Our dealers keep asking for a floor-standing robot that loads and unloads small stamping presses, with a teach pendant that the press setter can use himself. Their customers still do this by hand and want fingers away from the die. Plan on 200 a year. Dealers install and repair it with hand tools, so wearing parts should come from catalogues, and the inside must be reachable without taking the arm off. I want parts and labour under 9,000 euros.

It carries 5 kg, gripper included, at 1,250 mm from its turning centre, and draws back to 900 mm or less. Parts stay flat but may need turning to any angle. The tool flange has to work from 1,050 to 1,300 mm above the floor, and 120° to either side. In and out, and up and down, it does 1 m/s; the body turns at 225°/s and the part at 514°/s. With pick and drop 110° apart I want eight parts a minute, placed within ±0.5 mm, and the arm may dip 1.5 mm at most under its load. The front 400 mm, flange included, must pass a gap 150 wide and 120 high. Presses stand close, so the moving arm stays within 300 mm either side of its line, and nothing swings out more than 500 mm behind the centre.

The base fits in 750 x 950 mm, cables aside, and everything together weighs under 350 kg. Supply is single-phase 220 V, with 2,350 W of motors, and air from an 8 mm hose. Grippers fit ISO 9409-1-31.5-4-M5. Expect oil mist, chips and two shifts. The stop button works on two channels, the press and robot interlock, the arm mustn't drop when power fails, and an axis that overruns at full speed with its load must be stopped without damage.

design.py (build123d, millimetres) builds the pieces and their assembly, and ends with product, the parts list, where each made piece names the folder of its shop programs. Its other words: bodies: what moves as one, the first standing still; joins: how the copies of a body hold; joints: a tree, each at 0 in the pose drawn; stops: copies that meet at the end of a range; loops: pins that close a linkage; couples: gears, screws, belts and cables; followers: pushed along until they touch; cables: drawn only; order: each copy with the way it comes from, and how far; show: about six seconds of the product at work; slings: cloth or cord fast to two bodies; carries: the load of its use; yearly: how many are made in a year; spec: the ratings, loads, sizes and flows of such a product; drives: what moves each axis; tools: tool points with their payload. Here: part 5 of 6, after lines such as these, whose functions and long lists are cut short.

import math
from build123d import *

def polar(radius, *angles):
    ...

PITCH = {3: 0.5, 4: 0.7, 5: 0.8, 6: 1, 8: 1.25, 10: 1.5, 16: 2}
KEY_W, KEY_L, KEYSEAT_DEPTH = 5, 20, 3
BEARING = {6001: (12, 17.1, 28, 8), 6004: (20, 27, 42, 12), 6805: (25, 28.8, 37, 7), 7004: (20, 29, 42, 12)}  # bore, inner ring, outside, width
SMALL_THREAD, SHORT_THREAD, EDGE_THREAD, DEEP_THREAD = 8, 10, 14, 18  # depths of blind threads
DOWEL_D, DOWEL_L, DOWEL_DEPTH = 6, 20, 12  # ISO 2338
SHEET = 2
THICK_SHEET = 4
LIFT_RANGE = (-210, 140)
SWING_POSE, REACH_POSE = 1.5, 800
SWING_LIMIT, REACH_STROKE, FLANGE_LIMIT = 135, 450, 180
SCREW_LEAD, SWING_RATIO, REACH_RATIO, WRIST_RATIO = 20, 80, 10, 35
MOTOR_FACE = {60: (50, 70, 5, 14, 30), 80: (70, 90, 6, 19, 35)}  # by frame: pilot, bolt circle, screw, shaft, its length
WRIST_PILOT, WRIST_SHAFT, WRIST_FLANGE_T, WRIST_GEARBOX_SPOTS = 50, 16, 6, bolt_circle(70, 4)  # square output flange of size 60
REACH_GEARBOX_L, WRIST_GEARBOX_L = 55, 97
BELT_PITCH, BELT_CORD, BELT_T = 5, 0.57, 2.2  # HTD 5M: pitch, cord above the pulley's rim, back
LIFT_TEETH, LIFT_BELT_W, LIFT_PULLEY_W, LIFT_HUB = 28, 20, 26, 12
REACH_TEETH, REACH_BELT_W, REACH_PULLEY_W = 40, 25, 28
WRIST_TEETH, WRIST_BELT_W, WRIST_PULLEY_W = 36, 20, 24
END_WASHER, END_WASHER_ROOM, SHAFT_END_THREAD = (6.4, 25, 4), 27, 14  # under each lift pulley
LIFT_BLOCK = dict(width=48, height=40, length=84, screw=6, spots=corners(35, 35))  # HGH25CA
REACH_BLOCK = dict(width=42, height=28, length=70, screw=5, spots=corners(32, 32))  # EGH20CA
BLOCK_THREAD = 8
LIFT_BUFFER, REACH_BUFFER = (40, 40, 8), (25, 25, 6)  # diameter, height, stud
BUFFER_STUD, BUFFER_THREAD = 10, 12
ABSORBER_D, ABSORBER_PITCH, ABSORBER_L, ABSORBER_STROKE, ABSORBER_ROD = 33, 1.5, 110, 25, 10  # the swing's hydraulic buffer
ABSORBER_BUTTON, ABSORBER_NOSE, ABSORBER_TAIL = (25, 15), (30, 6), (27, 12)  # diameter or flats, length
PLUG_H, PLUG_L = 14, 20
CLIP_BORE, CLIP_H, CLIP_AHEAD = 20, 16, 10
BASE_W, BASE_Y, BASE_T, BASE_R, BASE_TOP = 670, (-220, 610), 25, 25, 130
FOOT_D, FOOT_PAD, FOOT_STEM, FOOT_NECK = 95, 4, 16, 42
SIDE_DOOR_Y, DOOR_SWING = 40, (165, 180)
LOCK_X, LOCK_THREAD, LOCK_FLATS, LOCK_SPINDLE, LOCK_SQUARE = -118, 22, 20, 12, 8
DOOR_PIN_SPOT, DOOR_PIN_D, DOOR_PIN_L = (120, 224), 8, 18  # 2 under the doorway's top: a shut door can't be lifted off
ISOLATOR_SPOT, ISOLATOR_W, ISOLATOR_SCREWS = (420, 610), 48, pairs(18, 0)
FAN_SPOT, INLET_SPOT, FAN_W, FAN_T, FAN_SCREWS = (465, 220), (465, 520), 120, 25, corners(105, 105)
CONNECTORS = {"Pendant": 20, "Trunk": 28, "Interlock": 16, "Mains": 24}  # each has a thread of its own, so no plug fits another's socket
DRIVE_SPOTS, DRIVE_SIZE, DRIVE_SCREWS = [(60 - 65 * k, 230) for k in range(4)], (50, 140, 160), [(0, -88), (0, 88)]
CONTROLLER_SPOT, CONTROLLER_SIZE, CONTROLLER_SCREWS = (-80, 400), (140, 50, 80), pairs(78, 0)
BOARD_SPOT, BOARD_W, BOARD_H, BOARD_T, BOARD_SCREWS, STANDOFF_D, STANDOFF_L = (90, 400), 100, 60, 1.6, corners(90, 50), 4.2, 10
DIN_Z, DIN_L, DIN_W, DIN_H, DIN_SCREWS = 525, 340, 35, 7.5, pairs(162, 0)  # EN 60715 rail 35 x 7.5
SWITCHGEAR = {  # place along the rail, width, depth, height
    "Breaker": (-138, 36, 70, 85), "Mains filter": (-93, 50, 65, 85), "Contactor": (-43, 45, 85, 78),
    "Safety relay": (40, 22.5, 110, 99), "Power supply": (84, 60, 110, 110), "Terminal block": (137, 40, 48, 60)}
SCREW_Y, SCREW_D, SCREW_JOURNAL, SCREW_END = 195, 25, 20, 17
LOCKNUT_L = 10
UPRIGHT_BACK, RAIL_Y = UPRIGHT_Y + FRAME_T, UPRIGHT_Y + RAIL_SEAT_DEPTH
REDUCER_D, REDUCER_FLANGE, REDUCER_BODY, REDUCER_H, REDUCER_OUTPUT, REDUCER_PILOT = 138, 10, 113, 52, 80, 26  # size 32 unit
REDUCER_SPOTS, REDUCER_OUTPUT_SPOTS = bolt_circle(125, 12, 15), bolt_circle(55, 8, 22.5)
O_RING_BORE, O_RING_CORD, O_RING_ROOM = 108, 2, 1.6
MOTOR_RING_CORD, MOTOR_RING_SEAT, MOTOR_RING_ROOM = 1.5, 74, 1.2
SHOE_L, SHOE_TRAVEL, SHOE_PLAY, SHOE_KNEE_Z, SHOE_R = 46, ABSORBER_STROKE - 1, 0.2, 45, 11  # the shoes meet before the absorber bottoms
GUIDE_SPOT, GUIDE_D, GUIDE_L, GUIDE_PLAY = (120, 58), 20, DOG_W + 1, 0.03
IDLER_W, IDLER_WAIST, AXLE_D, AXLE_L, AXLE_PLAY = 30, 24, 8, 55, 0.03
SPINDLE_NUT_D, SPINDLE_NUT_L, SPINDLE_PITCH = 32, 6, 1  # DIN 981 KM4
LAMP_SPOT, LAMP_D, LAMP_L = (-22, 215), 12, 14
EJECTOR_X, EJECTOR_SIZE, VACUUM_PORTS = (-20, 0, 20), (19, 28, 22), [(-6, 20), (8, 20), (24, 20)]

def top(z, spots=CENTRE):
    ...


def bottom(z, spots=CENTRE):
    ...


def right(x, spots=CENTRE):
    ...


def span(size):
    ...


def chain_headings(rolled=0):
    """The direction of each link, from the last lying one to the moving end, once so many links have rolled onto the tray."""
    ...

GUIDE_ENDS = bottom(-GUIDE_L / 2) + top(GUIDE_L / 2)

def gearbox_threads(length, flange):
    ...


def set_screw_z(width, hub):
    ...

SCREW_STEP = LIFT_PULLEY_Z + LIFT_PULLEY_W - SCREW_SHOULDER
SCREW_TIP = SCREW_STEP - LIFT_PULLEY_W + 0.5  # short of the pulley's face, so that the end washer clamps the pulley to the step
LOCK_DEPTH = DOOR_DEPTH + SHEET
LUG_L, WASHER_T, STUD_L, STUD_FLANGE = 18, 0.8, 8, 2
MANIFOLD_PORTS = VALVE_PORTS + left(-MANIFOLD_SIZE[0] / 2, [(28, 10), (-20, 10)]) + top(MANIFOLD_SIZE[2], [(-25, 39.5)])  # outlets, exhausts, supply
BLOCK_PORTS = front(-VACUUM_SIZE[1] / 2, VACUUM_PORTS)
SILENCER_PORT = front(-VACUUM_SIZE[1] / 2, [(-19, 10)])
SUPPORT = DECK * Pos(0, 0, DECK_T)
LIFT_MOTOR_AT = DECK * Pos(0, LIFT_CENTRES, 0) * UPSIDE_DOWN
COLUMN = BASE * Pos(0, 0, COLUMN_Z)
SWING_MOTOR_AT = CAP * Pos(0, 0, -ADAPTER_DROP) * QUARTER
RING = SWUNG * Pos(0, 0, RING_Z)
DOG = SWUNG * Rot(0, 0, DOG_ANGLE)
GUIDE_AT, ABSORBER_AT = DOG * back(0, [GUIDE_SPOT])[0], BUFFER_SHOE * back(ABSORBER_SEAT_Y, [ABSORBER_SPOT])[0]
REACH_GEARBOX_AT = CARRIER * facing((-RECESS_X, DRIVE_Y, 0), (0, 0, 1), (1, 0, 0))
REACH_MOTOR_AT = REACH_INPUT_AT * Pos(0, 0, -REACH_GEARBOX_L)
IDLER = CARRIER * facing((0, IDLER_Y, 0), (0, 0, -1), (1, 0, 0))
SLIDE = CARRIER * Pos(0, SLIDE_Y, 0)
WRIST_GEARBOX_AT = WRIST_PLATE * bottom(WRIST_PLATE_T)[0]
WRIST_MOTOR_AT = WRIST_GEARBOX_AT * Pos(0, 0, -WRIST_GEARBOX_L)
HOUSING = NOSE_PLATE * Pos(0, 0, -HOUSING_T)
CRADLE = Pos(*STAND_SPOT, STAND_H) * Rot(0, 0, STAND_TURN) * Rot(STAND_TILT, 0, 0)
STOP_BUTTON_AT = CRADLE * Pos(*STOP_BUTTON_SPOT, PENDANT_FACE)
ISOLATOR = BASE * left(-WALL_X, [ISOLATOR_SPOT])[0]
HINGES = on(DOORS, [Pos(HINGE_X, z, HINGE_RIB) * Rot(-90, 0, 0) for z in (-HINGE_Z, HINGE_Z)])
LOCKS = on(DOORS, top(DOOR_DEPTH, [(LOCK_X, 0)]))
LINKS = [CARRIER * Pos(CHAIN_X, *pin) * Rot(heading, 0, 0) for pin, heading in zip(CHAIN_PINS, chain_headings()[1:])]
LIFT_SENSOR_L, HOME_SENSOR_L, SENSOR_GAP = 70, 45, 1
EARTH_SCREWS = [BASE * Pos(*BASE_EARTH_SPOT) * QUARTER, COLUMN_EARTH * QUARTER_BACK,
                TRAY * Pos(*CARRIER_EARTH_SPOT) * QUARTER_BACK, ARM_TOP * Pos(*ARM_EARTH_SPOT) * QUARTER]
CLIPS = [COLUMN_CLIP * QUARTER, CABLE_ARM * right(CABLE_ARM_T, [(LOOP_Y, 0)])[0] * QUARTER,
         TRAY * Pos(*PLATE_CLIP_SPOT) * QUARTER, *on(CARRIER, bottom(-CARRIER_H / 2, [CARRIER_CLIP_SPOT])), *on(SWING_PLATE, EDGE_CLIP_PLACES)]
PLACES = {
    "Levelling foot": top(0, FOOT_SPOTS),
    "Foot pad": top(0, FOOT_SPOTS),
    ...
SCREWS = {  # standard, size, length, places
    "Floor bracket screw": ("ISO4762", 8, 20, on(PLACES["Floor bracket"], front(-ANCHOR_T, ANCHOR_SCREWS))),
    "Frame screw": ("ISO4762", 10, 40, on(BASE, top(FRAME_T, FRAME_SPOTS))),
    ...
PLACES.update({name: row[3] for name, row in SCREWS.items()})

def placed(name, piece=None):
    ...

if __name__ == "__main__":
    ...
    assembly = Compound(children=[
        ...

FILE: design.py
        *placed("Reducer screw"),  # Reducer screw
        *placed("Output screw"),  # Output screw
        *placed("Swing plate screw"),  # Swing plate screw
        *placed("Shoe rod screw"),  # Shoe rod screw
        *placed("Carrier screw"),  # Carrier screw
        *placed("End plate screw"),  # End plate screw
        *placed("Tail stop screw"),  # Tail stop screw
        *placed("Reach rail screw"),  # Reach rail screw
        *placed("Reach gearbox screw"),  # Reach gearbox screw
        *placed("Reach motor screw"),  # Reach motor screw
        *placed("Reach pulley grub"),  # Reach pulley grub
        *placed("Pulley cover screw"),  # Pulley cover screw
        *placed("Sensor screw"),  # Sensor screw
        *placed("Flag screw"),  # Flag screw
        *placed("Junction screw"),  # Junction screw
        *placed("Tray screw"),  # Tray screw
        *placed("Chain screw"),  # Chain screw
        *placed("Cheek screw"),  # Cheek screw
        *placed("Slide screw"),  # Slide screw
        *placed("Jaw screw"),  # Jaw screw
        *placed("Jack screw"),  # Jack screw
        *placed("Tensioner screw"),  # Tensioner screw
        *placed("Arm screw"),  # Arm screw
        *placed("Wrist plate screw"),  # Wrist plate screw
        *placed("Wrist gearbox screw"),  # Wrist gearbox screw
        *placed("Wrist motor screw"),  # Wrist motor screw
        *placed("Wrist pulley grub"),  # Wrist pulley grub
        *placed("Nose plate screw"),  # Nose plate screw
        *placed("Housing screw"),  # Housing screw
        *placed("Tool screw"),  # Tool screw
        *placed("Nose screw"),  # Nose screw
        *placed("Hood screw"),  # Hood screw
        *placed("Angle screw"),  # Angle screw
        *placed("Hub screw"),  # Hub screw
        *placed("Manifold screw"),  # Manifold screw
        *placed("Vacuum block screw"),  # Vacuum block screw
        *placed("Mount screw"),  # Mount screw
        *placed("Castor screw"),  # Castor screw
    ])


# ---------------------------------------------------------------- parts list

ALUMINIUM, STEEL, C45 = "aluminium 6061-T6", "mild steel S235", "steel C45"
SHEET_STEEL, GALVANISED, STAINLESS = "steel DC01", "galvanised steel DX51D", "stainless steel 304"
OFF_WHITE, WHITE, GREY, BLACK = "#d8d6cc paint", "#e8e7e0 paint", "dark grey paint", "black paint"

MADE = {  # material, finish
    "Base plate": (STEEL, BLACK), "Floor bracket": (STEEL, "zinc steel"), "Frame foot": (STEEL, GREY), "Upright": (STEEL, GREY), "Rib": (STEEL, GREY),
    "Front shell": (SHEET_STEEL, OFF_WHITE), "Front top": (SHEET_STEEL, OFF_WHITE), "Rear shell": (SHEET_STEEL, OFF_WHITE),
    "Top filler": (SHEET_STEEL, OFF_WHITE), "Rear top": (SHEET_STEEL, OFF_WHITE), "Seam strap": (SHEET_STEEL, OFF_WHITE), "Door": (SHEET_STEEL, OFF_WHITE),
    "Lock tongue": (STAINLESS, "stainless steel"), "Socket plate": (ALUMINIUM, "aluminium"),
    "Panel": (GALVANISED, "zinc steel"), "Sensor flag": (GALVANISED, "zinc steel"), "Interface board": ("FR4", "green plastic"),
    "Lower bellows frame": (SHEET_STEEL, BLACK), "Upper bellows frame": (SHEET_STEEL, BLACK), "Cap cover": (STAINLESS, "stainless steel"),
    "Swing adapter": (C45, "brass"), "Stop post": ("alloy steel 42CrMo4", "brass"),  # the brass colour is yellow-passivated zinc
    "Output ring": (C45, "nickel"), "Stop dog": (STEEL, "zinc steel"), "Belt jaw": (STEEL, "zinc steel"), "Idler spacer": (C45, "blackened steel"),
    "Carrier beam": ("aluminium 6063-T6", "aluminium"), "Pulley cover": (ALUMINIUM, "aluminium"),
    "Chain tray": (SHEET_STEEL, OFF_WHITE), "Chain bracket": (SHEET_STEEL, OFF_WHITE),
    "Arm beam": (ALUMINIUM, OFF_WHITE), "Nose plate": (ALUMINIUM, OFF_WHITE), "Nose cover": (SHEET_STEEL, OFF_WHITE), "Tail hood": (SHEET_STEEL, OFF_WHITE),
    "Spindle housing": (C45, "blackened steel"), "Spindle": (C45, "nickel"), "Spindle spacer": (C45, "blackened steel"),
    "Stand foot": (STEEL, OFF_WHITE), "Stand post": (STEEL, WHITE), "Cradle": (SHEET_STEEL, OFF_WHITE),
    **{name: (ALUMINIUM, "aluminium") for name in (
        "Head plate", "Screw deck", "Lift motor plate", "Nut bracket", "Carriage", "Column side", "Column front", "Swing plate",
        "Cable arm", "End plate", "Tail stop", "Belt clamp", "Belt tensioner", "Cheek", "Slide plate", "Wrist motor plate")},
    "Column cap": (C45, "zinc steel"), "Stop shoe": (C45, "zinc steel"), "Buffer shoe": (C45, "zinc steel"),
}


def at(place, *point):
    return (place * Pos(*point)).position


def threads(places, d, length, pitch=None, male=False):
    return [{"male": male, "d": d, "pitch": pitch or PITCH[d], "from": at(p, 0, 0, 0), "to": at(p, 0, 0, -length)} for p in places]


def bought(name, finish, material, grams, *thread_lists):
    return {"bought": name, "finish": finish, "material": material, "grams": grams, "threads": sum(thread_lists, [])}


def motor(axis, name, frame, stator_grams, rotor_grams):
    _, _, screw, _, shaft_l = MOTOR_FACE[frame]
    return {f"{axis} stator": bought(name, BLACK, "aluminium", stator_grams),
            f"{axis} rotor": bought(name, "steel", "steel", rotor_grams, threads(top(shaft_l), screw, SHAFT_END_THREAD))}


def gearbox(axis, name, length, case_grams, output_grams, flange=0):
    return {f"{axis} gearbox": bought(name, BLACK, "steel", case_grams, threads(gearbox_threads(length, flange), 5, 10)),
            f"{axis} sun": bought(name, "steel", "steel", 120), f"{axis} output shaft": bought(name, "steel", "steel", output_grams)}


def guide(axis, name, sizes, rail_grams, block_grams):
    return {f"{axis} rail": bought(name, "steel", "steel", rail_grams),
            f"{axis} block": bought(name, "blackened steel", "steel", block_grams, threads(top(sizes["height"], sizes["spots"]), sizes["screw"], BLOCK_THREAD))}


def buffer(size, grams):
    d, height, stud = size
    return bought(f"urethane buffer {d} x {height}, 90 Shore A, with M{stud} stud", "black rubber", "rubber", grams, threads(top(0), stud, BUFFER_STUD, male=True))


def connector(name, rating, panel_side="female", cable_side="male"):
    """The side that can be live when parted has the female contacts."""
    d = CONNECTORS[name]
    return {f"{name} socket": bought(f"keyed circular panel socket M{d}, {panel_side}, {rating}", "nickel", "brass", round(d * d / 9),
                                     threads(top(0), d, 16, 1.5, male=True), threads(top(14), d, 10, 1.5, male=True)),
            f"{name} plug": bought(f"keyed circular cable plug M{d} with cable clamp, {cable_side}, {rating}", "black plastic", "PA6", round(d * d / 10),
                                   threads(top(14), d, 10, 1.5)),
            f"{name} socket nut": bought(f"thin hexagon nut M{d} x 1.5", "nickel", "brass", round(0.45 * d), threads(bottom(0), d, 6, 1.5))}


BALL_SCREW, SCREW_SUPPORT = "rolled ball screw 25 x 20 C7 with flanged nut and machined ends", "support unit FK20 with angular-contact bearing pair"
REDUCER, CHAIN = "strain wave reducer unit size 32, 80:1, with crossed-roller bearing and lip seal", "energy chain 20 x 30, pitch 45"
PENDANT = "teach pendant 24 V 10 W, 8 inch touchscreen, two-channel emergency stop, reset key and three-position enabling switch"
ISOLATOR_UNIT = "rotary isolator switch 250 V 25 A"
FOOT, HINGE, LOCK, CASTOR = "levelling foot M16, 95 base", "weld-on lift-off hinge 60", "quarter-turn cam lock M22", "swivel castor 40 with brake"
SPINDLE_BEARING = "angular contact ball bearing 7004 B-2RS, 20 x 42 x 12, 40 degrees, sealed"
ABSORBER = f"adjustable low-speed hydraulic shock absorber M{ABSORBER_D} x {ABSORBER_PITCH}, stroke {ABSORBER_STROKE}, 195 J, with return spring"
VACUUM_UNIT = "vacuum ejector bank, three stations, with vacuum switch 24 V"

BOUGHT = {
    "Levelling foot": bought(FOOT, "chrome", "steel", 650, threads(top(BASE_TOP), FOOT_STEM, BASE_TOP - FOOT_NECK, male=True)),
    "Foot pad": bought(FOOT, "black rubber", "rubber", 35),
    "Foot nut": {"bought": "ISO4032 M16"},
    **guide("Lift", "linear guide HGR25 x 610 with HGH25CA blocks", LIFT_BLOCK, 1930, 510),
    **guide("Reach", "linear guide EGR20 x 646 with EGH20CA blocks", REACH_BLOCK, 1290, 240),
    **motor("Lift", "AC servo motor 220 V 1000 W, 3.2 N m, with 24 V spring brake and absolute encoder", 80, 3200, 900),
    **motor("Swing", "AC servo motor 220 V 750 W, 2.4 N m, with shaft seal and absolute encoder", 80, 2100, 700),
    **motor("Reach", "AC servo motor 220 V 400 W, 1.27 N m, with absolute encoder", 60, 900, 300),
    **motor("Wrist", "AC servo motor 220 V 200 W, 0.64 N m, with absolute encoder", 60, 680, 220),
    **gearbox("Reach", f"planetary gearbox size 60, {REACH_RATIO}:1", REACH_GEARBOX_L, 600, 180),
    **gearbox("Wrist", f"square-flange planetary gearbox size 60, {WRIST_RATIO}:1, for 1500 N radial load", WRIST_GEARBOX_L, 970, 410, WRIST_FLANGE_T),
    "Ball screw": bought(BALL_SCREW, "steel", "steel", 2100, threads(bottom(SCREW_STEP), SCREW_JOURNAL, LOCKNUT_L + 4, 1, male=True),
                         threads(bottom(SCREW_TIP), 6, SHAFT_END_THREAD)),
    "Ball nut": bought(BALL_SCREW, "steel", "steel", 420),
    "Support housing": bought(SCREW_SUPPORT, "blackened steel", "steel", 1000),
    "Support race": bought(SCREW_SUPPORT, "steel", "steel", 170),
    "Screw locknut": bought("slotted locknut M20 x 1", "blackened steel", "steel", 30, threads(bottom(0), SCREW_JOURNAL, LOCKNUT_L, 1)),
    "Spindle locknut": bought("slotted locknut KM4, M20 x 1", "blackened steel", "steel", 19, threads(bottom(0), BEARING[7004][0], SPINDLE_NUT_L, SPINDLE_PITCH)),
    **{f"{name} {ring} ring": {"bought": f"BEARING {number}"} for name, number in (("Head", 6004), ("Idler", 6001), ("Pulley", 6805)) for ring in ("inner", "outer")},
    "Spindle inner ring": bought(SPINDLE_BEARING, "steel", "hardened steel", 25),
    "Spindle outer ring": bought(SPINDLE_BEARING, "steel", "hardened steel", 40),
    "Motor pulley": bought("timing pulley HTD 5M, 28 teeth, bore 19, recessed", "blackened steel", "steel", 275,
                           threads(right(19, [(0, set_screw_z(LIFT_PULLEY_W, LIFT_HUB))]), 5, 7)),
    "Screw pulley": bought("timing pulley HTD 5M, 28 teeth, bore 17", "blackened steel", "steel", 250, threads(right(19.5, [(0, LIFT_PULLEY_W / 2)]), 5, 9)),
    "Reach pulley": bought("timing pulley HTD 5M in C45, 40 teeth, bore 14, hub 25 k5", "blackened steel", "steel", 630, threads(right(29, [(0, REACH_PULLEY_W / 2)]), 5, 20)),
    "Wrist pulley": bought("timing pulley HTD 5M in C45, 36 teeth, bore 16, recessed", "blackened steel", "steel", 385, threads(right(26, [(0, WRIST_PULLEY_W / 2)]), 5, 16)),
    "Idler": bought("toothed idler pulley HTD 5M, 40 teeth, bored for two 6001 bearings", "aluminium", "aluminium", 190),
    "Lift belt": bought("timing belt HTD 360-5M-20", "black rubber", "rubber", 30),
    "Reach belt": bought("open-ended steel-cord timing belt HTD 5M-25, 1490 long", "black rubber", "rubber", 170),
    "Wrist belt": bought("steel-cord timing belt HTD 1630-5M-20", "black rubber", "rubber", 150),
    "Circular spline": bought(REDUCER, "steel", "steel", 1800),
    "Flexspline": bought(REDUCER, "steel", "steel", 950, threads(top(REDUCER_H, REDUCER_OUTPUT_SPOTS), 10, 17)),
    "Wave generator": bought(REDUCER, "steel", "steel", 450),
    "O-ring": {"bought": f"ORING {O_RING_BORE}x{O_RING_CORD}"},
    "Motor O-ring": {"bought": f"ORING {MOTOR_FACE[80][0]}x{MOTOR_RING_CORD}"},
    "Tension washer": {"bought": "ISO7089 M6"},
    "Tensioner washer": {"bought": "ISO7089 M5"},
    "Wrist plate washer": {"bought": "ISO7089 M5"},
    "Clinch nut": {"bought": "CLINCH M4"},
    "Dowel": {"bought": f"ISO2338 {DOWEL_D}x{DOWEL_L}"},
    "Idler axle": bought(f"hardened pull dowel ISO 8735, {AXLE_D} x {AXLE_L}", "steel", "hardened steel", 20, threads(bottom(0), 5, SMALL_THREAD)),
    "End washer": bought("shaft end washer 25 x 4 for M6", "blackened steel", "steel", 14),
    "Retaining washer": bought("large washer ISO 7093 M6", "zinc steel", "steel", 3),
    "Key": bought(f"parallel key DIN 6885 A 5 x 5 x {KEY_L}", "steel", "steel", 4),
    "Buffer": buffer(LIFT_BUFFER, 85),  # a pair at each end of the lift
    "Swing buffer": bought(ABSORBER, "blackened steel", "steel", 400,
                           threads(bottom(ABSORBER_NOSE[1]), ABSORBER_D, ABSORBER_L - ABSORBER_NOSE[1] - ABSORBER_TAIL[1], ABSORBER_PITCH, male=True)),
    "Swing buffer rod": bought(ABSORBER, "chrome", "hardened steel", 85),
    "Shoe rod": bought(f"hardened and ground linear shaft {GUIDE_D} x {GUIDE_L}, both ends tapped M6", "chrome", "hardened steel", 340,
                       threads(GUIDE_ENDS, 6, DEEP_THREAD)),  # greased with MoS2 paste
    "Reach buffer": buffer(REACH_BUFFER, 22),  # takes the reach's 11 J in 7 mm, with 4 kN
    "Lift sensor": bought("all-metal proximity sensor M12, 24 V, range 4", "nickel", "brass", 35, threads(top(0), 12, LIFT_SENSOR_L, 1, male=True)),
    "Thin nut": bought("thin hexagon nut M12 x 1", "nickel", "brass", 4, threads(bottom(0), 12, 4, 1)),
    "Home sensor": bought("inductive proximity sensor M8, 24 V, range 2", "nickel", "brass", 15, threads(top(0), 8, HOME_SENSOR_L, 1, male=True)),
    "Home sensor nut": {"bought": "ISO4035 M8x1"},
    "Reach sensor": bought("flat inductive proximity sensor, 24 V, range 3", "black plastic", "PBT", 8),
    "Bellows": bought("pleated bellows 195 x 250, coated fabric", "#0c0c0e fabric", "fabric", 400),
    "Chain run": bought(CHAIN, "black plastic", "PA6", 110),
    "Chain link": bought(CHAIN, "black plastic", "PA6", 19),
    "Chain end": bought(CHAIN, "black plastic", "PA6", 10),
    "Junction box": bought("junction box 100 x 75 x 70 with terminals and glands M32, M20 and M12", "black plastic", "ABS", 330),
    "Terminal hub": bought("plug-in terminal block, 18 ways", "grey plastic", "PA6", 90),
    "Signal lamp": bought("signal lamp M12 with LED, 24 V 0.5 W", "#c0182e plastic", "PC", 6, threads(top(0), LAMP_D, LAMP_L, 1, male=True)),
    "Hood grommet": bought("grommet 25", "black rubber", "rubber", 4),
    "Panel grommet": bought("grommet 50", "black rubber", "rubber", 7),
    "Encoder plug": bought("keyed encoder plug, 7 poles", "black plastic", "PA6", 8),
    "Power plug": bought("keyed servo power plug, 4 poles, 250 V 25 A", "black plastic", "PA6", 10),
    "Brake plug": bought("keyed brake plug, 2 poles, 24 V 1 A", "black plastic", "PA6", 7),
    "Valve manifold": bought("valve manifold, three solenoid valves 24 V 2.5 W", "#3a3634 paint", "aluminium", 480, threads(MANIFOLD_PORTS, 5, 6)),
    "Vacuum block": bought(VACUUM_UNIT, "#59605a paint", "aluminium", 260, threads(BLOCK_PORTS + SILENCER_PORT, 5, 6)),
    "Ejector": bought(VACUUM_UNIT, "#222328 paint", "aluminium", 30, threads(top(EJECTOR_SIZE[2]), 5, 6)),
    "Silencer": bought("exhaust silencer M5", "black plastic", "PP", 4, threads(top(0), 5, 4, male=True)),
    "Fitting": bought("push-in fitting M5 for 6 mm hose", "nickel", "brass", 5, threads(top(0), 5, 4, male=True)),
    "Line filter": bought("in-line vacuum filter for 6 mm hose", "#cfcbc2 plastic", "PC", 14),
    "Tie mount": bought("screw-on cable clip with tie", "black plastic", "PA6", 2),
    "Loom clip": bought("screw-on cable saddle with tie, for a 20 mm bundle", "black plastic", "PA6", 3),
    "Door seal": bought("self-adhesive soft EPDM foam strip 10 x 16", "black rubber", "EPDM foam", 31),
    "Door pin": bought(f"plain weld stud {DOOR_PIN_D} x {DOOR_PIN_L}", OFF_WHITE, STEEL, 7),
    "Hinge pin": bought(HINGE, OFF_WHITE, STEEL, 40),
    "Hinge socket": bought(HINGE, OFF_WHITE, STEEL, 25),
    "Lock barrel": bought(LOCK, "chrome", "zinc", 35, threads(top(0), LOCK_THREAD, LOCK_DEPTH - 0.1, 1.5, male=True)),
    "Lock spindle": bought(LOCK, "chrome", "zinc", 12, threads(bottom(0.2 - LOCK_DEPTH - THICK_SHEET), 6, 11)),
    "Lock nut": bought("thin hexagon nut M22 x 1.5", "zinc steel", "steel", 9, threads(bottom(0), LOCK_THREAD, 5, 1.5)),
    "Isolator switch": bought(ISOLATOR_UNIT, "grey plastic", "PA6", 110, threads(top(-SHEET, ISOLATOR_SCREWS), 4, 10)),
    "Isolator plate": bought(ISOLATOR_UNIT, "#d8600c plastic", "PA6", 25),
    "Isolator knob": bought(ISOLATOR_UNIT, "#8c1010 plastic", "PA6", 8),
    "Fan": bought("axial fan 120 x 25, 24 V 4 W", "black plastic", "PBT", 160, threads(top(FAN_T, FAN_SCREWS), 4, FAN_T)),
    "Inlet filter": bought("vent filter 120 with mat", "grey plastic", "ABS", 60, threads(top(10, FAN_SCREWS), 4, 10)),
    **connector("Pendant", "16 poles, 24 V 3 A"),
    **connector("Trunk", "37 poles, 250 V 10 A"),
    **connector("Interlock", "10 poles, 24 V 3 A"),
    **connector("Mains", "3 poles, 250 V 25 A", "male", "female"),
    "Earth stud": bought(f"flanged earthing weld stud M4 x {STUD_L}", "copper", STEEL, 2, threads(top(STUD_L), 4, STUD_L, male=True)),
    "Earth nut": {"bought": "ISO4032 M4"},
    "Earth washer": bought("serrated lock washer M4", "zinc steel", "steel", 0.2),
    "Earth lug": bought("crimp ring lug M4", "tin", "copper", 1),
    "Air regulator": bought("air filter regulator with gauge, push-in ports for 8 and 6 mm hose", "aluminium", "aluminium", 260),
    "Servo drive": bought("AC servo drive 220 V, 7.6 A, 23 A peak, with quick-stop input, dynamic brake and built-in resistor", "#2b2d31 plastic", "aluminium", 1100),
    "Braking resistor": bought("aluminium-cased braking resistor 50 ohm", "aluminium", "aluminium", 300),
    "Controller": bought("four-axis motion controller 24 V 10 W", GREY, "steel", 600),
    "Standoff": {"bought": f"STANDOFF M3x{STANDOFF_L}"},
    "DIN rail": bought("DIN rail 35 x 7.5", "zinc steel", "steel", 120),
    "Breaker": bought("two-pole circuit breaker C16, 250 V, with rail clip", "white plastic", "PA6", 230),
    "Mains filter": bought("mains filter 250 V 16 A, with rail clip", "zinc steel", "steel", 400),
    "Contactor": bought("contactor 18 A, 24 V coil, with mirror contact, make contact and rail clip", "grey plastic", "PA6", 480),
    "Safety relay": bought("two-channel safety relay 24 V, with monitored reset, instant and 0.5 s delayed contacts and rail clip", "yellow plastic", "PA6", 200),
    "Power supply": bought("power supply 220 V to 24 V 6 A, with rail clip", "aluminium", "aluminium", 700),
    "Terminal block": bought("terminal block set with earth terminal, with rail clip", "grey plastic", "PA6", 120),
    "Castor fork": bought(CASTOR, "zinc steel", "steel", 110),
    "Castor wheel": bought(CASTOR, "black plastic", "PA6", 25),
    "Pendant case": bought(PENDANT, "#3d444c plastic", "ABS", 1150),
    "Pendant screen": bought(PENDANT, "#62666a plastic", "glass", 200),
    "Screen bed": bought(PENDANT, "black rubber", "foam", 4),
    "Pendant key": bought(PENDANT, "#b8b8b0 plastic", "ABS", 0.3),
    "Pendant strap": bought(PENDANT, "#2c2a26 plastic", "PA6", 30),
    "Stop collar": bought(PENDANT, "#c8a830 plastic", "PA6", 4),
    "Stop button": bought(PENDANT, "#d83848 plastic", "PA6", 10),
    **{name: {"bought": f"{standard} M{size}x{length}", "finish": "blackened steel"} for name, (standard, size, length, _) in SCREWS.items()},
}

# ---------------------------------------------------------------- bodies and joints

UP, DOWN, LEFT, RIGHT, FRONT, BACK = (0, 0, 1), (0, 0, -1), (-1, 0, 0), (1, 0, 0), (0, -1, 0), (0, 1, 0)
ARM_RIGHT, TAILWARD, ARM_LEFT, NOSEWARD = [(*way, 0) for way in polar(1, *(SWING_POSE + 90 * k for k in range(4)))]
DOG_LEFT, DOG_RIGHT = DOG.y_axis.direction, -DOG.y_axis.direction


def copies(*names):
    """All copies of each name; (name, 1, 3) gives the first to the third."""
    spans = [(name, 1, len(PLACES.get(name, "1"))) if isinstance(name, str) else (name[0], name[1], name[-1]) for name in names]
    return [f"{name}-{k}" for name, first, last in spans for k in range(first, last + 1)]


def joined(kind, first, second):
    a, b = copies(first), copies(second)
    return [[a[k % len(a)], b[k % len(b)], kind] for k in range(max(len(a), len(b)))]


def hinge(name, parent, child, place, axis=None, **more):
    return {"name": name, "type": "hinge", "on": parent, "moves": child, "at": place.position, "axis": axis or place.z_axis.direction, **more}


def plugs(*numbers):
    """1 to 4 are on the motors, 5 to 8 on their drives."""
    return [("Encoder plug", *numbers), ("Power plug", *numbers)]


def pulley_end(k):
    return [("End washer", k), ("Pulley end screw", k)]


def screwed_earth(k):
    return [("Earth washer", k), ("Earth lug", k), ("Earth screw", k)]


def studded_earth(first, last):
    lugs = first + len(EARTH_SCREWS), last + len(EARTH_SCREWS)
    return [("Earth stud", first, last), ("Earth washer", *lugs), ("Earth lug", *lugs), ("Earth nut", first, last)]


DOOR_NAMES = ("side", "rear")
LINK_BODIES = [f"link {k}" for k in range(1, len(LINKS))]
BODIES = {
    "frame": copies("Base plate"),  # with the stand, which rolls on braked castors and is wheeled out of the arm's range for work
    "column": copies("Carriage", "Column side", "Column front", "Column cap", "Lift block", "Nut bracket", "Ball nut", "Lift block screw", "Carriage screw",
                     "Column screw", "Bracket screw", "Nut flange screw", "Cap screw", "Bellows", "Upper bellows frame", "Cap cover", "Cuff screw", "Cover screw",
                     "Stop post", ("Dowel", 5, 6), "Home sensor", "Home sensor nut", "Swing adapter", "Swing stator", "Swing motor screw", *plugs(2),
                     "O-ring", "Motor O-ring", "Circular spline", "Reducer screw", ("Loom clip", 1), ("Clip screw", 1), *screwed_earth(2)),
    "carrier": copies("Carrier beam", "Flexspline", "Output ring", "Output screw", ("Dowel", 7), "Swing plate", "Swing plate screw",
                      "Stop dog", "Shoe rod", ("End washer", 3, 4), "Shoe rod screw",
                      "Junction box", "Junction screw", "Carrier screw", "End plate", "End plate screw", "Reach rail", "Reach rail screw", "Reach buffer",
                      "Tail stop", "Tail stop screw", "Reach sensor", "Sensor screw", "Reach stator", "Reach motor screw", *plugs(3), "Reach gearbox", "Reach gearbox screw",
                      "Pulley cover", "Pulley cover screw", "Pulley outer ring", "Idler inner ring", "Idler spacer", "Idler axle", "Reach belt", "Chain tray", "Tray screw",
                      "Chain run", ("Chain screw", 1, 2), ("Loom clip", 3, 5), ("Clip screw", 3, 5), *screwed_earth(3)),
    "arm": copies("Arm beam", "Reach block", "Cheek", "Cheek screw", "Slide plate", "Slide screw", "Belt clamp", "Belt tensioner", "Belt jaw", "Jaw screw",
                  "Jack screw", "Arm screw", ("Dowel", 8, 11), "Chain end", "Chain bracket", "Angle screw", ("Chain screw", 3, 4), "Nose cover", "Nose screw", "Nose plate",
                  "Nose plate screw", "Spindle housing", "Housing screw", "Spindle outer ring", "Wrist belt", "Wrist motor plate", "Wrist plate screw",
                  "Wrist gearbox", "Wrist gearbox screw", "Wrist stator", "Wrist motor screw", *plugs(4), "Tail hood", "Hood screw", "Hood grommet",
                  "Signal lamp", ("Thin nut", 3), "Terminal hub", "Hub screw", "Valve manifold", "Manifold screw", "Vacuum block", "Vacuum block screw", "Ejector",
                  "Silencer", "Fitting", "Line filter", "Tie mount", "Mount screw", "Sensor flag", "Flag screw", "Wrist plate washer", *screwed_earth(4),
                  "Tensioner washer", "Tensioner screw"),
    "flange": copies("Spindle", "Spindle inner ring", "Spindle spacer", "Spindle locknut", ("Key", 2), ("Wrist pulley", 2), ("Wrist pulley grub", 2), "Tool screw"),
    "lift screw": copies("Ball screw", ("Key", 1), "Support race", "Screw locknut", "Head inner ring", "Screw pulley", "Screw pulley grub", *pulley_end(1)),
    "lift rotor": copies("Lift rotor", "Motor pulley", "Motor pulley grub", *pulley_end(2)),
    "swing rotor": copies("Swing rotor", "Wave generator", "Shaft end screw"),
    "stop shoe": copies("Stop shoe"),
    "buffer shoe": copies("Buffer shoe", "Swing buffer"),
    "buffer rod": copies("Swing buffer rod"),
    "reach pulley": copies("Reach output shaft", "Reach pulley", "Reach pulley grub", "Pulley inner ring"),
    "reach rotor": copies("Reach rotor", "Reach sun"),
    "idler": copies("Idler", "Idler outer ring"),
    "wrist pulley": copies("Wrist output shaft", ("Wrist pulley", 1), ("Wrist pulley grub", 1)),
    "wrist rotor": copies("Wrist rotor", "Wrist sun"),
    **{body: copies(("Chain link", k)) for k, body in enumerate(LINK_BODIES, 1)},
    **{f"{name} door": copies(("Door", k), ("Door seal", k), ("Door pin", k), ("Hinge socket", 2 * k - 1, 2 * k), ("Lock barrel", k), ("Lock nut", k),
                              *studded_earth(3 * k, 3 * k)) for k, name in enumerate(DOOR_NAMES, 1)},
    **{f"{name} lock": copies(("Lock spindle", k), ("Lock tongue", k), ("Lock screw", k)) for k, name in enumerate(DOOR_NAMES, 1)},
    "isolator": copies("Isolator knob"),
    "stop button": copies("Stop button"),
}


def chain_bends(rolled):
    headings = chain_headings(rolled)
    return [a - b for a, b in zip(headings, headings[1:-1])]

JOINTS = [  # the four axes' ranges are the controller's; beyond them, buffers stop lift, swing and reach from full speed with the rated load
    {"name": "lift", "type": "slide", "on": "frame", "moves": "column", "at": at(COLUMN, 0, RAIL_Y, 0), "axis": UP, "range": LIFT_RANGE},
    hinge("swing", "column", "carrier", RING, range=[-SWING_LIMIT - SWING_POSE, SWING_LIMIT - SWING_POSE]),
    {"name": "reach", "type": "slide", "on": "carrier", "moves": "arm", "at": SLIDE.position, "axis": NOSEWARD, "range": [0, REACH_STROKE]},
    hinge("flange", "arm", "flange", HOUSING, range=[-FLANGE_LIMIT, FLANGE_LIMIT]),
    hinge("lift screw", "frame", "lift screw", SUPPORT),
    hinge("lift rotor", "frame", "lift rotor", LIFT_MOTOR_AT, UP),
    hinge("swing rotor", "column", "swing rotor", SWING_MOTOR_AT),
    *({"name": name, "type": "slide", "on": "carrier", "moves": name, "at": GUIDE_AT.position, "axis": way, "range": [0, SHOE_TRAVEL]}
      for name, way in (("stop shoe", DOG_LEFT), ("buffer shoe", DOG_RIGHT))),
    {"name": "buffer rod", "type": "slide", "on": "buffer shoe", "moves": "buffer rod", "at": ABSORBER_AT.position, "axis": DOG_LEFT, "range": [0, ABSORBER_STROKE]},
    hinge("reach pulley", "carrier", "reach pulley", REACH_GEARBOX_AT),
    hinge("reach rotor", "carrier", "reach rotor", REACH_MOTOR_AT),
    hinge("idler", "carrier", "idler", IDLER),
    hinge("wrist pulley", "arm", "wrist pulley", WRIST_GEARBOX_AT, UP),
    hinge("wrist rotor", "arm", "wrist rotor", WRIST_MOTOR_AT, UP),
    *(hinge(body, parent, body, link, ARM_LEFT, range=[-bend - 3 * (parent != "carrier"), 45 - bend], limp=True)
      for parent, body, link, bend in zip(["carrier"] + LINK_BODIES, LINK_BODIES, LINKS, chain_bends(0))),
    *(hinge(f"{name} door", "frame", f"{name} door", HINGES[2 * k], range=[0, DOOR_SWING[k]], after={f"{name} lock": 90}, lifts_off=True) for k, name in enumerate(DOOR_NAMES)),
    *(hinge(f"{name} lock", f"{name} door", f"{name} lock", LOCKS[k], range=[0, 90], holds_by=[f"Lock barrel-{k + 1}", f"Lock spindle-{k + 1}"])
      for k, name in enumerate(DOOR_NAMES)),
    hinge("isolator", "frame", "isolator", ISOLATOR, range=[0, 90], holds_by=["Isolator switch-1", "Isolator knob-1"]),
    {"name": "stop button", "type": "slide", "on": "frame", "moves": "stop button", "at": STOP_BUTTON_AT.position, "axis": CRADLE.z_axis.direction,
     "range": [-5, 0], "holds_by": ["Pendant case-1", "Stop button-1"]},
]

STOPS = [{"joint": joint, "at": value, "between": copies(*pair)} for joint, value, *pair in (
    ("stop shoe", 0, "Stop shoe", "Stop dog"), ("stop shoe", SHOE_TRAVEL, "Stop shoe", "Buffer shoe"),
    ("buffer shoe", 0, "Buffer shoe", "Stop dog"), ("buffer shoe", SHOE_TRAVEL, "Buffer shoe", "Stop shoe"),
    ("buffer rod", 0, "Swing buffer rod", "Stop shoe"), ("buffer rod", ABSORBER_STROKE, "Swing buffer rod", "Swing buffer"))]

COUPLES = [
    {"follows": "lift screw", "drive": "lift", "ratio": -360 / SCREW_LEAD, "between": ["Ball screw-1", "Ball nut-1"], "unit": True},
    {"follows": "lift rotor", "drive": "lift screw", "between": ["Motor pulley-1", "Screw pulley-1"], "belt": "Lift belt-1"},
    {"follows": "swing rotor", "drive": "swing", "ratio": -SWING_RATIO, "between": ["Wave generator-1", "Flexspline-1"], "unit": True},
    {"follows": "reach pulley", "drive": "reach", "ratio": 360 / (REACH_TEETH * BELT_PITCH), "between": ["Reach pulley-1", "Belt clamp-1"], "belt": "Reach belt-1"},
    {"follows": "idler", "drive": "reach pulley", "between": ["Idler-1", "Reach pulley-1"], "belt": "Reach belt-1"},
    {"follows": "reach rotor", "drive": "reach pulley", "ratio": REACH_RATIO, "between": ["Reach sun-1", "Reach output shaft-1"], "unit": True},
    {"follows": "wrist pulley", "drive": "flange", "between": ["Wrist pulley-1", "Wrist pulley-2"], "belt": "Wrist belt-1"},
    {"follows": "wrist rotor", "drive": "wrist pulley", "ratio": WRIST_RATIO, "between": ["Wrist sun-1", "Wrist output shaft-1"], "unit": True},
]

JOINS = [
    # MIG fillet welds on the stand; TIG on the cabinet; earth studs and door pins by capacitor discharge
    # the cabinet's seams are then ground flush by hand
    *joined("weld", "Front top", "Front shell"), *joined("weld", "Rear top", "Rear shell"),
    *joined("weld", ("Seam strap", 1), "Rear top"), *joined("weld", ("Seam strap", 2, 3), "Rear shell"),
    *joined("weld", ("Hinge pin", 1, 2), "Front shell"), *joined("weld", ("Hinge pin", 3, 4), "Rear shell"),
    *joined("weld", ("Hinge socket", 1, 2), ("Door", 1)), *joined("weld", ("Hinge socket", 3, 4), ("Door", 2)), *joined("weld", "Door pin", "Door"),
    *joined("weld", ("Earth stud", 1, 2), "Front shell"), *joined("weld", ("Earth stud", 3), ("Door", 1)),
    *joined("weld", ("Earth stud", 4, 5), "Rear shell"), *joined("weld", ("Earth stud", 6), ("Door", 2)),
    *joined("weld", "Stand post", "Stand foot"), *joined("weld", "Cradle", "Stand post"),
    # the k5 and m6 seats of the inner rings are drawn at their nominal size
    *joined("press", "Head inner ring", "Ball screw"), *joined("press", "Pulley inner ring", "Reach pulley"),
    *joined("press", "Idler outer ring", "Idler"), *joined("press", "Idler inner ring", "Idler spacer"),
    *joined("press", "Idler spacer", "Idler axle"), *joined("press", "Idler axle", "Carrier beam"),
    *joined("press", "Spindle outer ring", "Spindle housing"), *joined("press", "Spindle inner ring", "Spindle"),
    *joined("press", ("Dowel", 1, 2), "Upright"), *joined("press", ("Dowel", 3, 4), "Screw deck"), *joined("press", ("Dowel", 5, 6), "Nut bracket"),
    *joined("press", ("Dowel", 7), "Output ring"), *joined("press", ("Dowel", 8, 9), ("Cheek", 2)), *joined("press", ("Dowel", 10, 11), "Slide plate"),
    *joined("press", "Stop post", "Column cap"),
    # self-clinching: the sheet flows into an undercut in each shank, which is drawn plain
    *joined("press", "Standoff", "Panel"), *joined("press", ("Clinch nut", 1, 14), "Panel"),
    *joined("press", ("Clinch nut", 15, 16), "Front top"), *joined("press", ("Clinch nut", 17, 22), "Rear shell"),
    # each motor's keyed shaft slides into its gearbox and is gripped by the clamping hub inside, not pressed
    *joined("press", "Reach sun", "Reach rotor"), *joined("press", "Wrist sun", "Wrist rotor"),
    # the plugs are pushed in by hand and held by their own latches
    *(join for k, axis in enumerate(("Lift", "Swing", "Reach", "Wrist"), 1) for plug in plugs(k) for join in joined("press", plug, f"{axis} stator")),
    *(join for k in range(1, 5) for plug in plugs(4 + k) for join in joined("press", plug, ("Servo drive", k))), *joined("press", "Brake plug", "Lift stator"),
    *joined("snap", "Hood grommet", "Tail hood"), *joined("snap", "Panel grommet", "Panel"),
    *joined("glue", "Bellows", "Lower bellows frame"), *joined("glue", "Bellows", "Upper bellows frame"), *joined("glue", "Door seal", "Door"),
    # the switchgear latches on the rail from the front by spring clips, which are drawn as fixed hooks and slid on
    *(join for name in SWITCHGEAR for join in joined("clamp", name, "DIN rail")),
    *joined("clamp", "Tie mount", "Line filter"), *joined("rests", "Pendant case", "Cradle"),
]

# ---------------------------------------------------------------- order of assembly


def put(way, travel, *names):
    return {"put": [n for name in names for n in ([name] if name[0] == "@" else copies(name))], "from": way, "travel": travel}


def first(*names):
    return {"put": copies(*names)}


def group(name, *steps):
    return {"group": name, "steps": list(steps)}


def one_by_one(way, *names):
    return [put(way, 20, name) for name in names]


def door_group(k, out, inward):
    return group(f"door {k}", first(("Door", k)), put(out, 30, ("Hinge socket", 2 * k - 1, 2 * k)),
                 *one_by_one(inward, ("Door pin", k), *studded_earth(3 * k, 3 * k), ("Door seal", k)),
                 put(out, 40, ("Lock barrel", k), ("Lock spindle", k)), put(inward, 30, ("Lock nut", k)))


def hang_door(k, out, inward):
    """It is dropped onto its pins while open, and swung shut."""
    return [{"put": [f"@door {k}"], "turn": {"at": HINGES[2 * k - 1].position, "axis": UP, "angle": 45}, "path": [(0, 0, 20), Vector(out) * 60]},
            put(inward, 20, ("Lock tongue", k)), put(inward, 20, ("Lock screw", k))]


CRADLE_UP = CRADLE.z_axis.direction
ORDER = [
    first("Base plate"),
    *(step for k in range(1, 5) for step in (
        group(f"foot {k}", first(("Levelling foot", k), ("Foot pad", k)), put(UP, 60, ("Foot nut", k))), put(DOWN, 40, f"@foot {k}"))),
    put(FRONT, 30, ("Floor bracket", 1, 2)), put(FRONT, 40, ("Floor bracket screw", 1, 4)),
    put(BACK, 30, ("Floor bracket", 3, 4)), put(BACK, 40, ("Floor bracket screw", 5, 8)),
    # lift frame, guides and carriage
    group("lift frame", first("Upright"), put(BACK, 30, "Rib"), put(FRONT, 40, "Rib screw"),
          put(DOWN, 30, "Frame foot"), put(DOWN, 40, "Frame foot screw"), put(UP, 25, ("Dowel", 1, 2)),
          put(FRONT, 40, "Lift rail"), put(FRONT, 45, "Lift rail screw"), put(UP, 420, ("Lift block", 1, 2)), put(UP, 260, ("Lift block", 3, 4)),
          put(FRONT, 50, "Lift sensor"), put(FRONT, 50, ("Thin nut", 1, 2))),
    put(UP, 30, "@lift frame"), put(UP, 55, "Frame screw"), put(UP, 20, ("Buffer", 1, 2)), *one_by_one(UP, *screwed_earth(1)),
    group("carriage", first("Carriage"), put(FRONT, 30, "Column side"), put(BACK, 40, "Carriage screw")),
    put(FRONT, 60, "@carriage"), put(FRONT, 35, "Lift block screw"),
    # ball screw and lift motor; the endless belt is slipped over the pulleys before the motor is home in its pilot
    group("lift motor", first("Lift motor plate"), put(UP, 50, "Lift stator", "Lift rotor"), put(UP, 210, "Lift motor screw"),
          put(DOWN, 40, "Motor pulley"), *(put(DOWN, 35, name) for name in pulley_end(2)), put(LEFT, 20, "Motor pulley grub"), put(RIGHT, 15, *plugs(1), "Brake plug")),
    group("lift drive", first("Ball screw", "Ball nut"), put(UP, 320, "Nut bracket"), put(DOWN, 35, "Nut flange screw"),
          put(DOWN, 110, "Support housing", "Support race"), put(DOWN, 50, "Screw locknut"), put(DOWN, 90, "Screw deck"), put(UP, 45, "Support screw"),
          put(RIGHT, 15, ("Key", 1)), put(DOWN, 40, "Screw pulley"), *one_by_one(DOWN, *pulley_end(1)), put(RIGHT, 25, "Screw pulley grub"),
          put(FRONT, 25, ("Dowel", 3, 6)), put(BACK, 100, "@lift motor"), put(UP, 30, "Tension washer"), put(UP, 40, "Tension screw"),
          {"put": copies("Lift belt"), "in_place": "wound"}, put(UP, 25, "Head inner ring", "Head outer ring")),
    # deck, nut bracket and head plate go onto their dowels; the carriage follows the nut, and its block screws get their full torque last
    put(BACK, 220, "@lift drive"), put(FRONT, 45, "Deck screw"), put(FRONT, 45, "Bracket screw"),
    group("head", first("Head plate"), put(DOWN, 20, ("Buffer", 3, 4))), put(UP, 300, "@head"), put(UP, 40, "Head plate screw"),
    put(DOWN, 20, "Retaining washer"), put(DOWN, 25, "Retaining screw"),
    put(FRONT, 30, "Column front"), put(FRONT, 30, "Column screw"), *one_by_one(RIGHT, ("Loom clip", 1), ("Clip screw", 1), *screwed_earth(2)),
    *one_by_one(RIGHT, "Cable arm", "Cable arm screw", ("Loom clip", 2), ("Clip screw", 2)),
    # electrical panel
    group("panel", first("Panel"), put(FRONT, 20, "Standoff", ("Clinch nut", 1, 14)), put(BACK, 15, "Panel grommet"),
          put(BACK, 30, "Servo drive", "Braking resistor", "Controller", "DIN rail"), put(BACK, 20, "Device screw", "DIN rail screw"),
          put(BACK, 20, "Interface board"), put(BACK, 15, "Board screw"),
          *(put(RIGHT, 360, name) for name in SWITCHGEAR), put(BACK, 15, *plugs(5, 8))),
    put(BACK, 60, "@panel"), put(UP, 20, ("Panel screw", 1, 2)), put(DOWN, 20, ("Panel screw", 3, 4)),
    # cap and swing drive
    group("cap", first("Column cap"), put(UP, 30, "Stop post"), put(UP, 50, "Home sensor"), put(UP, 20, "Home sensor nut")),
    put(UP, 40, "@cap"), put(UP, 40, "Cap screw"),
    group("swing drive", first("Swing adapter"), put(DOWN, 10, "Motor O-ring"), put(DOWN, 50, "Swing stator", "Swing rotor"), put(DOWN, 150, "Swing motor screw"),
          put(UP, 30, "Wave generator"), put(UP, 25, "Shaft end screw"), put(UP, 30, "O-ring")),
    put(UP, 180, "@swing drive"), put(UP, 40, "Circular spline", "Flexspline"), put(UP, 90, "Reducer screw"), put(FRONT, 70, *plugs(2)),
    put(UP, 20, "Output ring"), put(UP, 45, "Output screw"), put(UP, 25, ("Dowel", 7)),
    # the bellows passes over the cap
    *one_by_one(UP, "Top filler", ("Filler screw", 1)),
    group("bellows", first("Lower bellows frame"), put(UP, 20, "Bellows"), put(UP, 20, "Upper bellows frame")),
    put(UP, 370, "@bellows"), put(UP, 15, ("Filler screw", 2)), put(UP, 110, "Cap cover"), put(UP, 20, "Cuff screw", "Cover screw"),
    # carrier and reach drive
    group("idler", first("Idler"), *(step for k, way in enumerate((ARM_LEFT, ARM_RIGHT), 1) for step in (
        group(f"idler bearing {k}", first(("Idler inner ring", k), ("Idler outer ring", k)), put(way, 20, ("Idler spacer", k))), put(way, 20, f"@idler bearing {k}")))),
    group("reach pulley", first("Reach pulley"), put(ARM_RIGHT, 20, "Pulley inner ring", "Pulley outer ring")),
    group("carrier", first("Carrier beam"), put(ARM_LEFT, 60, "Reach gearbox", "Reach sun", "Reach output shaft"),
          put(ARM_RIGHT, 80, "Reach gearbox screw"), put(ARM_RIGHT, 60, "@reach pulley"), put(UP, 45, "Reach pulley grub"),
          put(ARM_LEFT, 45, "Reach stator", "Reach rotor"), put(ARM_LEFT, 110, "Reach motor screw"), put(UP, 15, *plugs(3)),
          put(UP, 90, "@idler"), put(ARM_LEFT, 70, "Idler axle"), {"put": copies("Reach belt"), "in_place": "threaded"},
          put(ARM_LEFT, 20, ("Reach rail", 1)), put(ARM_LEFT, 35, ("Reach rail screw", 1, 11)),
          put(ARM_RIGHT, 20, ("Reach rail", 2)), put(ARM_RIGHT, 35, ("Reach rail screw", 12, 22)),
          put(NOSEWARD, 650, ("Reach block", 3, 4)), put(NOSEWARD, 560, ("Reach block", 1, 2)),
          put(ARM_RIGHT, 30, "Pulley cover", "Reach sensor"), put(ARM_RIGHT, 20, "Pulley cover screw", "Sensor screw"),
          group("dog", first("Stop dog"), put(DOWN, 55, "Stop shoe", "Buffer shoe"), put(DOG_LEFT, 150, "Shoe rod"),
                *(step for k, way in enumerate((DOG_RIGHT, DOG_LEFT), 1) for step in one_by_one(way, ("End washer", 2 + k), ("Shoe rod screw", k))),
                put(DOG_LEFT, 90, "Swing buffer", "Swing buffer rod")),
          group("swing plate", first("Swing plate"), put(DOWN, 20, "@dog"), put(UP, 35, ("Swing plate screw", 7, 10))),
          put(DOWN, 20, "@swing plate"), put(DOWN, 35, "Carrier screw"),
          *(step for k, way in enumerate((DOWN, ARM_RIGHT), 4) for step in one_by_one(way, ("Loom clip", k), ("Clip screw", k)))),
    put(UP, 100, "@carrier"), put(UP, 120, ("Swing plate screw", 1, 6)), *one_by_one(UP, *screwed_earth(3)),
    put(ARM_RIGHT, 20, "Junction box"), put(ARM_RIGHT, 65, "Junction screw"), put(ARM_LEFT, 80, "Chain tray"), put(UP, 20, "Tray screw"),
    # saddle
    put(UP, 30, "Belt jaw"), put(UP, 20, "Belt clamp", "Belt tensioner"), put(UP, 25, "Jaw screw"), put(TAILWARD, 55, "Jack screw"),
    group("front stop", first(("End plate", 1)), put(TAILWARD, 20, ("Reach buffer", 1))), put(NOSEWARD, 40, "@front stop"), put(NOSEWARD, 30, ("End plate screw", 1, 4)),
    put(TAILWARD, 20, ("End plate", 2)), put(TAILWARD, 30, ("End plate screw", 5, 8)),
    group("tail stop", first("Tail stop"), put(NOSEWARD, 20, ("Reach buffer", 2))), put(UP, 30, "@tail stop"), put(UP, 40, "Tail stop screw"),
    group("cheek", first(("Cheek", 2)), *one_by_one(DOWN, "Sensor flag", "Flag screw"), put(UP, 25, ("Dowel", 8, 9))),
    put(ARM_LEFT, 20, ("Cheek", 1)), put(ARM_LEFT, 25, ("Cheek screw", 1, 8)), put(ARM_RIGHT, 30, "@cheek"), put(ARM_RIGHT, 25, ("Cheek screw", 9, 16)),
    group("slide plate", first("Slide plate"), put(UP, 25, ("Dowel", 10, 11))), put(UP, 20, "@slide plate"), put(UP, 40, "Slide screw"),
    put(UP, 20, "Tensioner washer"), put(UP, 40, "Tensioner screw"), *one_by_one(UP, ("Loom clip", 3), ("Clip screw", 3)),
    # arm and flange drive
    group("spindle", first("Spindle housing"), put(DOWN, 20, ("Spindle inner ring", 1), ("Spindle outer ring", 1)), put(UP, 30, "Spindle spacer"),
          put(UP, 20, ("Spindle inner ring", 2), ("Spindle outer ring", 2)), put(DOWN, 70, "Spindle"), put(UP, 40, "Spindle locknut"),
          put(NOSEWARD, 15, ("Key", 2))),
    group("wrist drive", first("Wrist motor plate"), put(UP, 50, "Wrist gearbox", "Wrist sun", "Wrist output shaft"),
          *({"put": [screw], "path": [(0, 0, 25), (WRIST_GEARBOX_AT * Pos(*spot)).position - WRIST_GEARBOX_AT.position]}
            for screw, spot in zip(copies("Wrist gearbox screw"), WRIST_GEARBOX_SPOTS)),
          put(DOWN, 30, ("Wrist pulley", 1)), put(ARM_RIGHT, 30, ("Wrist pulley grub", 1)),
          put(UP, 45, "Wrist stator", "Wrist rotor"), put(UP, 100, "Wrist motor screw"), put(ARM_LEFT, 15, *plugs(4))),
    # the endless belt goes in round the loose nose pulley, and hangs slack out of the nose while the grub screw is set
    group("arm", first("Arm beam"), put(DOWN, 20, "Nose plate"), put(DOWN, 25, "Nose plate screw"),
          put(NOSEWARD, 90, ("Wrist pulley", 2)), put(DOWN, 60, "@spindle"), put(DOWN, 35, "Housing screw"), put(NOSEWARD, 50, ("Wrist pulley grub", 2)),
          put(UP, 50, "@wrist drive"), {"put": copies("Wrist belt"), "in_place": "threaded"}, put(UP, 20, "Wrist plate washer"), put(UP, 25, "Wrist plate screw"),
          put(NOSEWARD, 40, "Nose cover"), put(ARM_LEFT, 15, ("Nose screw", 1)), put(ARM_RIGHT, 15, ("Nose screw", 2)), put(DOWN, 20, "Tool screw")),
    put(UP, 40, "@arm"), put(UP, 70, "Arm screw"), *one_by_one(UP, *screwed_earth(4)),
    # valves, hoses, hood and energy chain
    group("valves", first("Valve manifold"), put(UP, 15, ("Fitting", 1, 3)), put(ARM_LEFT, 15, ("Fitting", 4, 5)), put(UP, 35, ("Fitting", 6))),
    put(UP, 30, "@valves"), put(UP, 35, "Manifold screw"), put(UP, 20, "Vacuum block", "Ejector"), put(UP, 45, "Vacuum block screw"),
    put(NOSEWARD, 15, ("Fitting", 7, 9), "Silencer"), put(UP, 15, ("Fitting", 10, 12)),
    put(UP, 20, "Tie mount", "Terminal hub"), put(UP, 15, "Mount screw", "Hub screw"), put(TAILWARD, 20, "Line filter"),  # the ties are drawn shut last
    group("tail hood", first("Tail hood"), put(UP, 25, "Signal lamp"), put(DOWN, 100, ("Thin nut", 3)), put(ARM_LEFT, 15, "Hood grommet")),
    put(UP, 90, "@tail hood"), put(ARM_LEFT, 15, ("Hood screw", 1, 2)), put(ARM_RIGHT, 15, ("Hood screw", 3, 4)), put(UP, 20, ("Hood screw", 5, 6)),
    put(UP, 20, "Chain run"), put(UP, 35, ("Chain screw", 1, 2)), put(ARM_LEFT, 20, "Chain bracket"), put(ARM_LEFT, 15, "Angle screw"),
    # the links' side plates are sprung apart, and snap over the pins of the link before
    *({"put": [link], "in_place": "opened"} for link in copies("Chain link", "Chain end")), put(UP, 35, ("Chain screw", 3, 4)),
    # the two hoods, each welded and coated before its fittings go on; with their wires undone, they slide off the standing robot
    door_group(1, RIGHT, LEFT),
    group("front hood", first("Front top"), put(DOWN, 20, ("Clinch nut", 15, 16)), put(DOWN, 20, "Front shell"), put(RIGHT, 20, ("Hinge pin", 1, 2)),
          *one_by_one(LEFT, *studded_earth(1, 2)), *hang_door(1, RIGHT, LEFT)),
    put(FRONT, 420, "@front hood"), put(UP, 20, ("Shell screw", 1, 6), "Top screw", "Bellows screw"),
    door_group(2, BACK, FRONT),
    group("rear hood", first("Rear top"), put(DOWN, 20, ("Seam strap", 1)), put(DOWN, 20, "Rear shell"), put(FRONT, 50, ("Seam strap", 2, 3)),
          put(BACK, 20, ("Hinge pin", 3, 4)), *one_by_one(LEFT, ("Clinch nut", 17, 22), *studded_earth(4, 4)),
          *one_by_one(FRONT, *studded_earth(5, 5)), *hang_door(2, BACK, FRONT),
          put(RIGHT, 20, "Isolator switch"), put(LEFT, 20, "Isolator plate"), put(LEFT, 35, "Isolator screw"),
          put(LEFT, 40, "Isolator knob"), put(RIGHT, 20, "Fan"), put(LEFT, 20, ("Fan screw", 1, 4)),
          put(LEFT, 20, "Inlet filter"), put(RIGHT, 20, ("Fan screw", 5, 8)),
          put(RIGHT, 20, "Socket plate", "Air regulator"), put(RIGHT, 20, "Socket plate screw", "Regulator screw"),
          put(RIGHT, 30, *(f"{name} socket" for name in CONNECTORS)), put(LEFT, 20, *(f"{name} socket nut" for name in CONNECTORS))),
    put(BACK, 330, "@rear hood"), put(UP, 20, ("Shell screw", 7, 9), ("Seam screw", 1, 2)),
    put(LEFT, 15, ("Seam screw", 3, 4)), put(RIGHT, 25, ("Seam screw", 5, 6), *(f"{name} plug" for name in CONNECTORS)),
    # pendant stand
    group("stand", first("Stand foot"), put(UP, 20, "Stand post"), put(CRADLE_UP, 20, "Cradle"),
          *(put(DOWN, 20, ("Castor fork", k), ("Castor wheel", k)) for k in range(1, 4)), put(DOWN, 15, "Castor screw")),
    put(LEFT, 100, "@stand"),
    put(CRADLE_UP, 60, "Pendant case", "Screen bed", "Pendant screen", "Pendant key", "Pendant strap", "Stop collar", "Stop button"),
]

# ---------------------------------------------------------------- cables and hoses
# 220 V AC, 11 A: mains lead, socket, isolator, breaker C16, filter, contactors 1 and 2 in series, the four drives. The 24 V supply branches off after the filter.
# 24 V DC, 6 A: power supply, terminal block; from there controller (0.5 A), safety relay and contactor coils (0.6 A) and interface board (1.2 A).
# Lift motor (7.6 A, peak 23 A) and encoder: drive 1, two leads through the panel's grommet. Braking resistor: drive 1.
# Lift brake (0.35 A): terminal block, a make contact of each contactor in series, board J3, fuse F3, relay K1, J2. Drive 1's brake output works K1's coil, also by J3.
# So either contactor shuts the brake, even if K1 sticks.
# Swing motor (4.8 A) and encoder: drive 2, two leads up the column with a slack loop. Home and lift sensors: controller inputs.
# Reach motor (2.8 A), flange motor (1.6 A) and their encoders: drives 3 and 4, trunk cable, junction box; the flange's go on through the energy chain.
# Valves, vacuum switch, lamp and reach sensors: board J4 and the controller's inputs and outputs, by the trunk cable. Fan: board J5.
# Stop button, enabling switch and reset key: pendant cable, safety relay, on two channels. Its instant contacts give all four drives a quick stop (at most 0.4 s from full speed);
# 0.5 s later each delayed contact drops one contactor, by a pair of wires of its own. It resets only by the key, and only if both contactors' mirror contacts have closed.
# On a mains failure the lift brake shuts, and the drives' dynamic brakes short the motors.
# Press interlock: from its socket one lead to the controller (ram at top, in; arm clear and stroke, out) and one to the safety relay, which links the two stop circuits.
# Earth: mains socket, terminal block; from there a stud on each hood, with a strap to its door, and lugs on the base and the column;
# through the trunk cable and the energy chain to lugs on the swing plate and the arm. The terminal block's foot earths the DIN rail and the panel.
# Air: supply hose, regulator, one unbroken hose that is tied to the trunk cable and shares its floor loop, energy chain, valves, ejectors, two filtered lines to the nose.
# With no tool fitted, a loop of hose parks the two lines; the third ejector's port is spare. Hoses have no bore here, so no flow is listed
# Motor, encoder, brake, sensor, bus and stop leads and the trunk are multi-core cables, each drawn as one
# Wires end on the case of each bought unit


def points(place, *spots):
    return [at(place, *spot) for spot in spots]


def laid(body, d, corners_):
    """Straight runs, joined by bends of a little over three diameters' radius."""
    ways = [(b - a).normalized() for a, b in zip(corners_, corners_[1:])]
    through = [[body, corners_[0], ways[0]]]
    for corner, come, go in zip(corners_[1:], ways, ways[1:]):
        leg = 3.4 * d * math.tan(math.radians(come.get_angle(go)) / 2)
        through += [[body, corner - come * leg, come], [body, corner + go * leg, go]] if leg > 0.5 else []
    return through + [[body, corners_[-1], ways[-1]]]


def draped(body, spots, start=None, end=None):
    """A smooth curve through the spots, level where it lies on the floor."""
    ways = [(b - a).normalized() for a, b in zip(spots, spots[1:])]
    tangents = [start or ways[0], *((a + b).normalized() for a, b in zip(ways, ways[1:])), end or ways[-1]]
    return [[body, spot, way if spot.Z > TRUNK_D else Vector(*tuple(way)[:2]).normalized()] for spot, way in zip(spots, tangents)]


def cable(d, *stretches, finish="black rubber"):
    return {"d": d, "finish": finish, "through": sum(stretches, [])}


def backward(stretch):
    return [[body, spot, -Vector(way)] for body, spot, way in reversed(stretch)]


def clipped(body, k, u, v, way=1):
    """Through loom clip k, off its middle by u across and v outward."""
    return [[body, at(CLIPS[k], CLIP_AHEAD + way * along, u, CLIP_H + v), CLIPS[k].x_axis.direction * way] for along in (-10, 10)]


def twin(lead, apart, colours=("brown", "blue")):
    """Both cores of a supply, side by side."""
    return [cable(CORE_D, [[body, spot + Vector(apart) * side, way] for body, spot, way in lead["through"]], finish=f"{colour} plastic")
            for side, colour in zip(span(CORE_D), colours)]


def outlet(plug, length):
    mouth = PLUG_L / 2 + 6
    return points(plug, (mouth, 0, PLUG_H / 2), (mouth + length, 0, PLUG_H / 2))


LOOM_Y, EARTH_Z, CORE_D, WIRE_D, THIN_D, LEAD_D, SENSOR_D, HOSE_D, TRUNK_D = 125, 615, 3.5, 4, 2, 6, 3, 6, 13
IN_PLAN, ON_END, DC = (1, 1, 0), (0, 1, 1), ("red", "black")


def terminal(name, end, dx=0):
    """A terminal in the upper (1) or lower (-1) end of a device on the rail, and the wire's way out of it."""
    x, _, _, height = SWITCHGEAR[name]
    return [(x + dx, 25, DIN_Z + end * height / 2), (x + dx, 25, DIN_Z + end * 72)]


def auxiliary(name, end, dx, y=50):
    """A terminal of the row in front, for a thin wire."""
    (x, _, z), _ = terminal(name, end, dx)
    return [(x, y, z), (x, y, DIN_Z + end * 62)]


def drive_terminal(k, dx, y=90):
    x, z = DRIVE_SPOTS[k]
    return [(x + dx, y, z + DRIVE_SIZE[2] / 2), (x + dx, y, z + DRIVE_SIZE[2] / 2 + 25)]


def controller_terminal(k):
    return [(CONTROLLER_SPOT[0] - 49 + 14 * k, CONTROLLER_SIZE[1] - 1, CONTROLLER_SPOT[1] + 20)]


BOARD_TERMINALS = {  # place, pitch and height; five kinds of header, so no plug fits another's
    "J1": (-28, -22, 5.08, 12), "J2": (28, 22, 7.62, 12), "J3": (28, -22, 3.81, 9.2), "J4": (0, 22, 3.96, 9.4), "J5": (-28, 22, 2.5, 7)}
POLES = [(-0.5, "red"), (0.5, "black")]
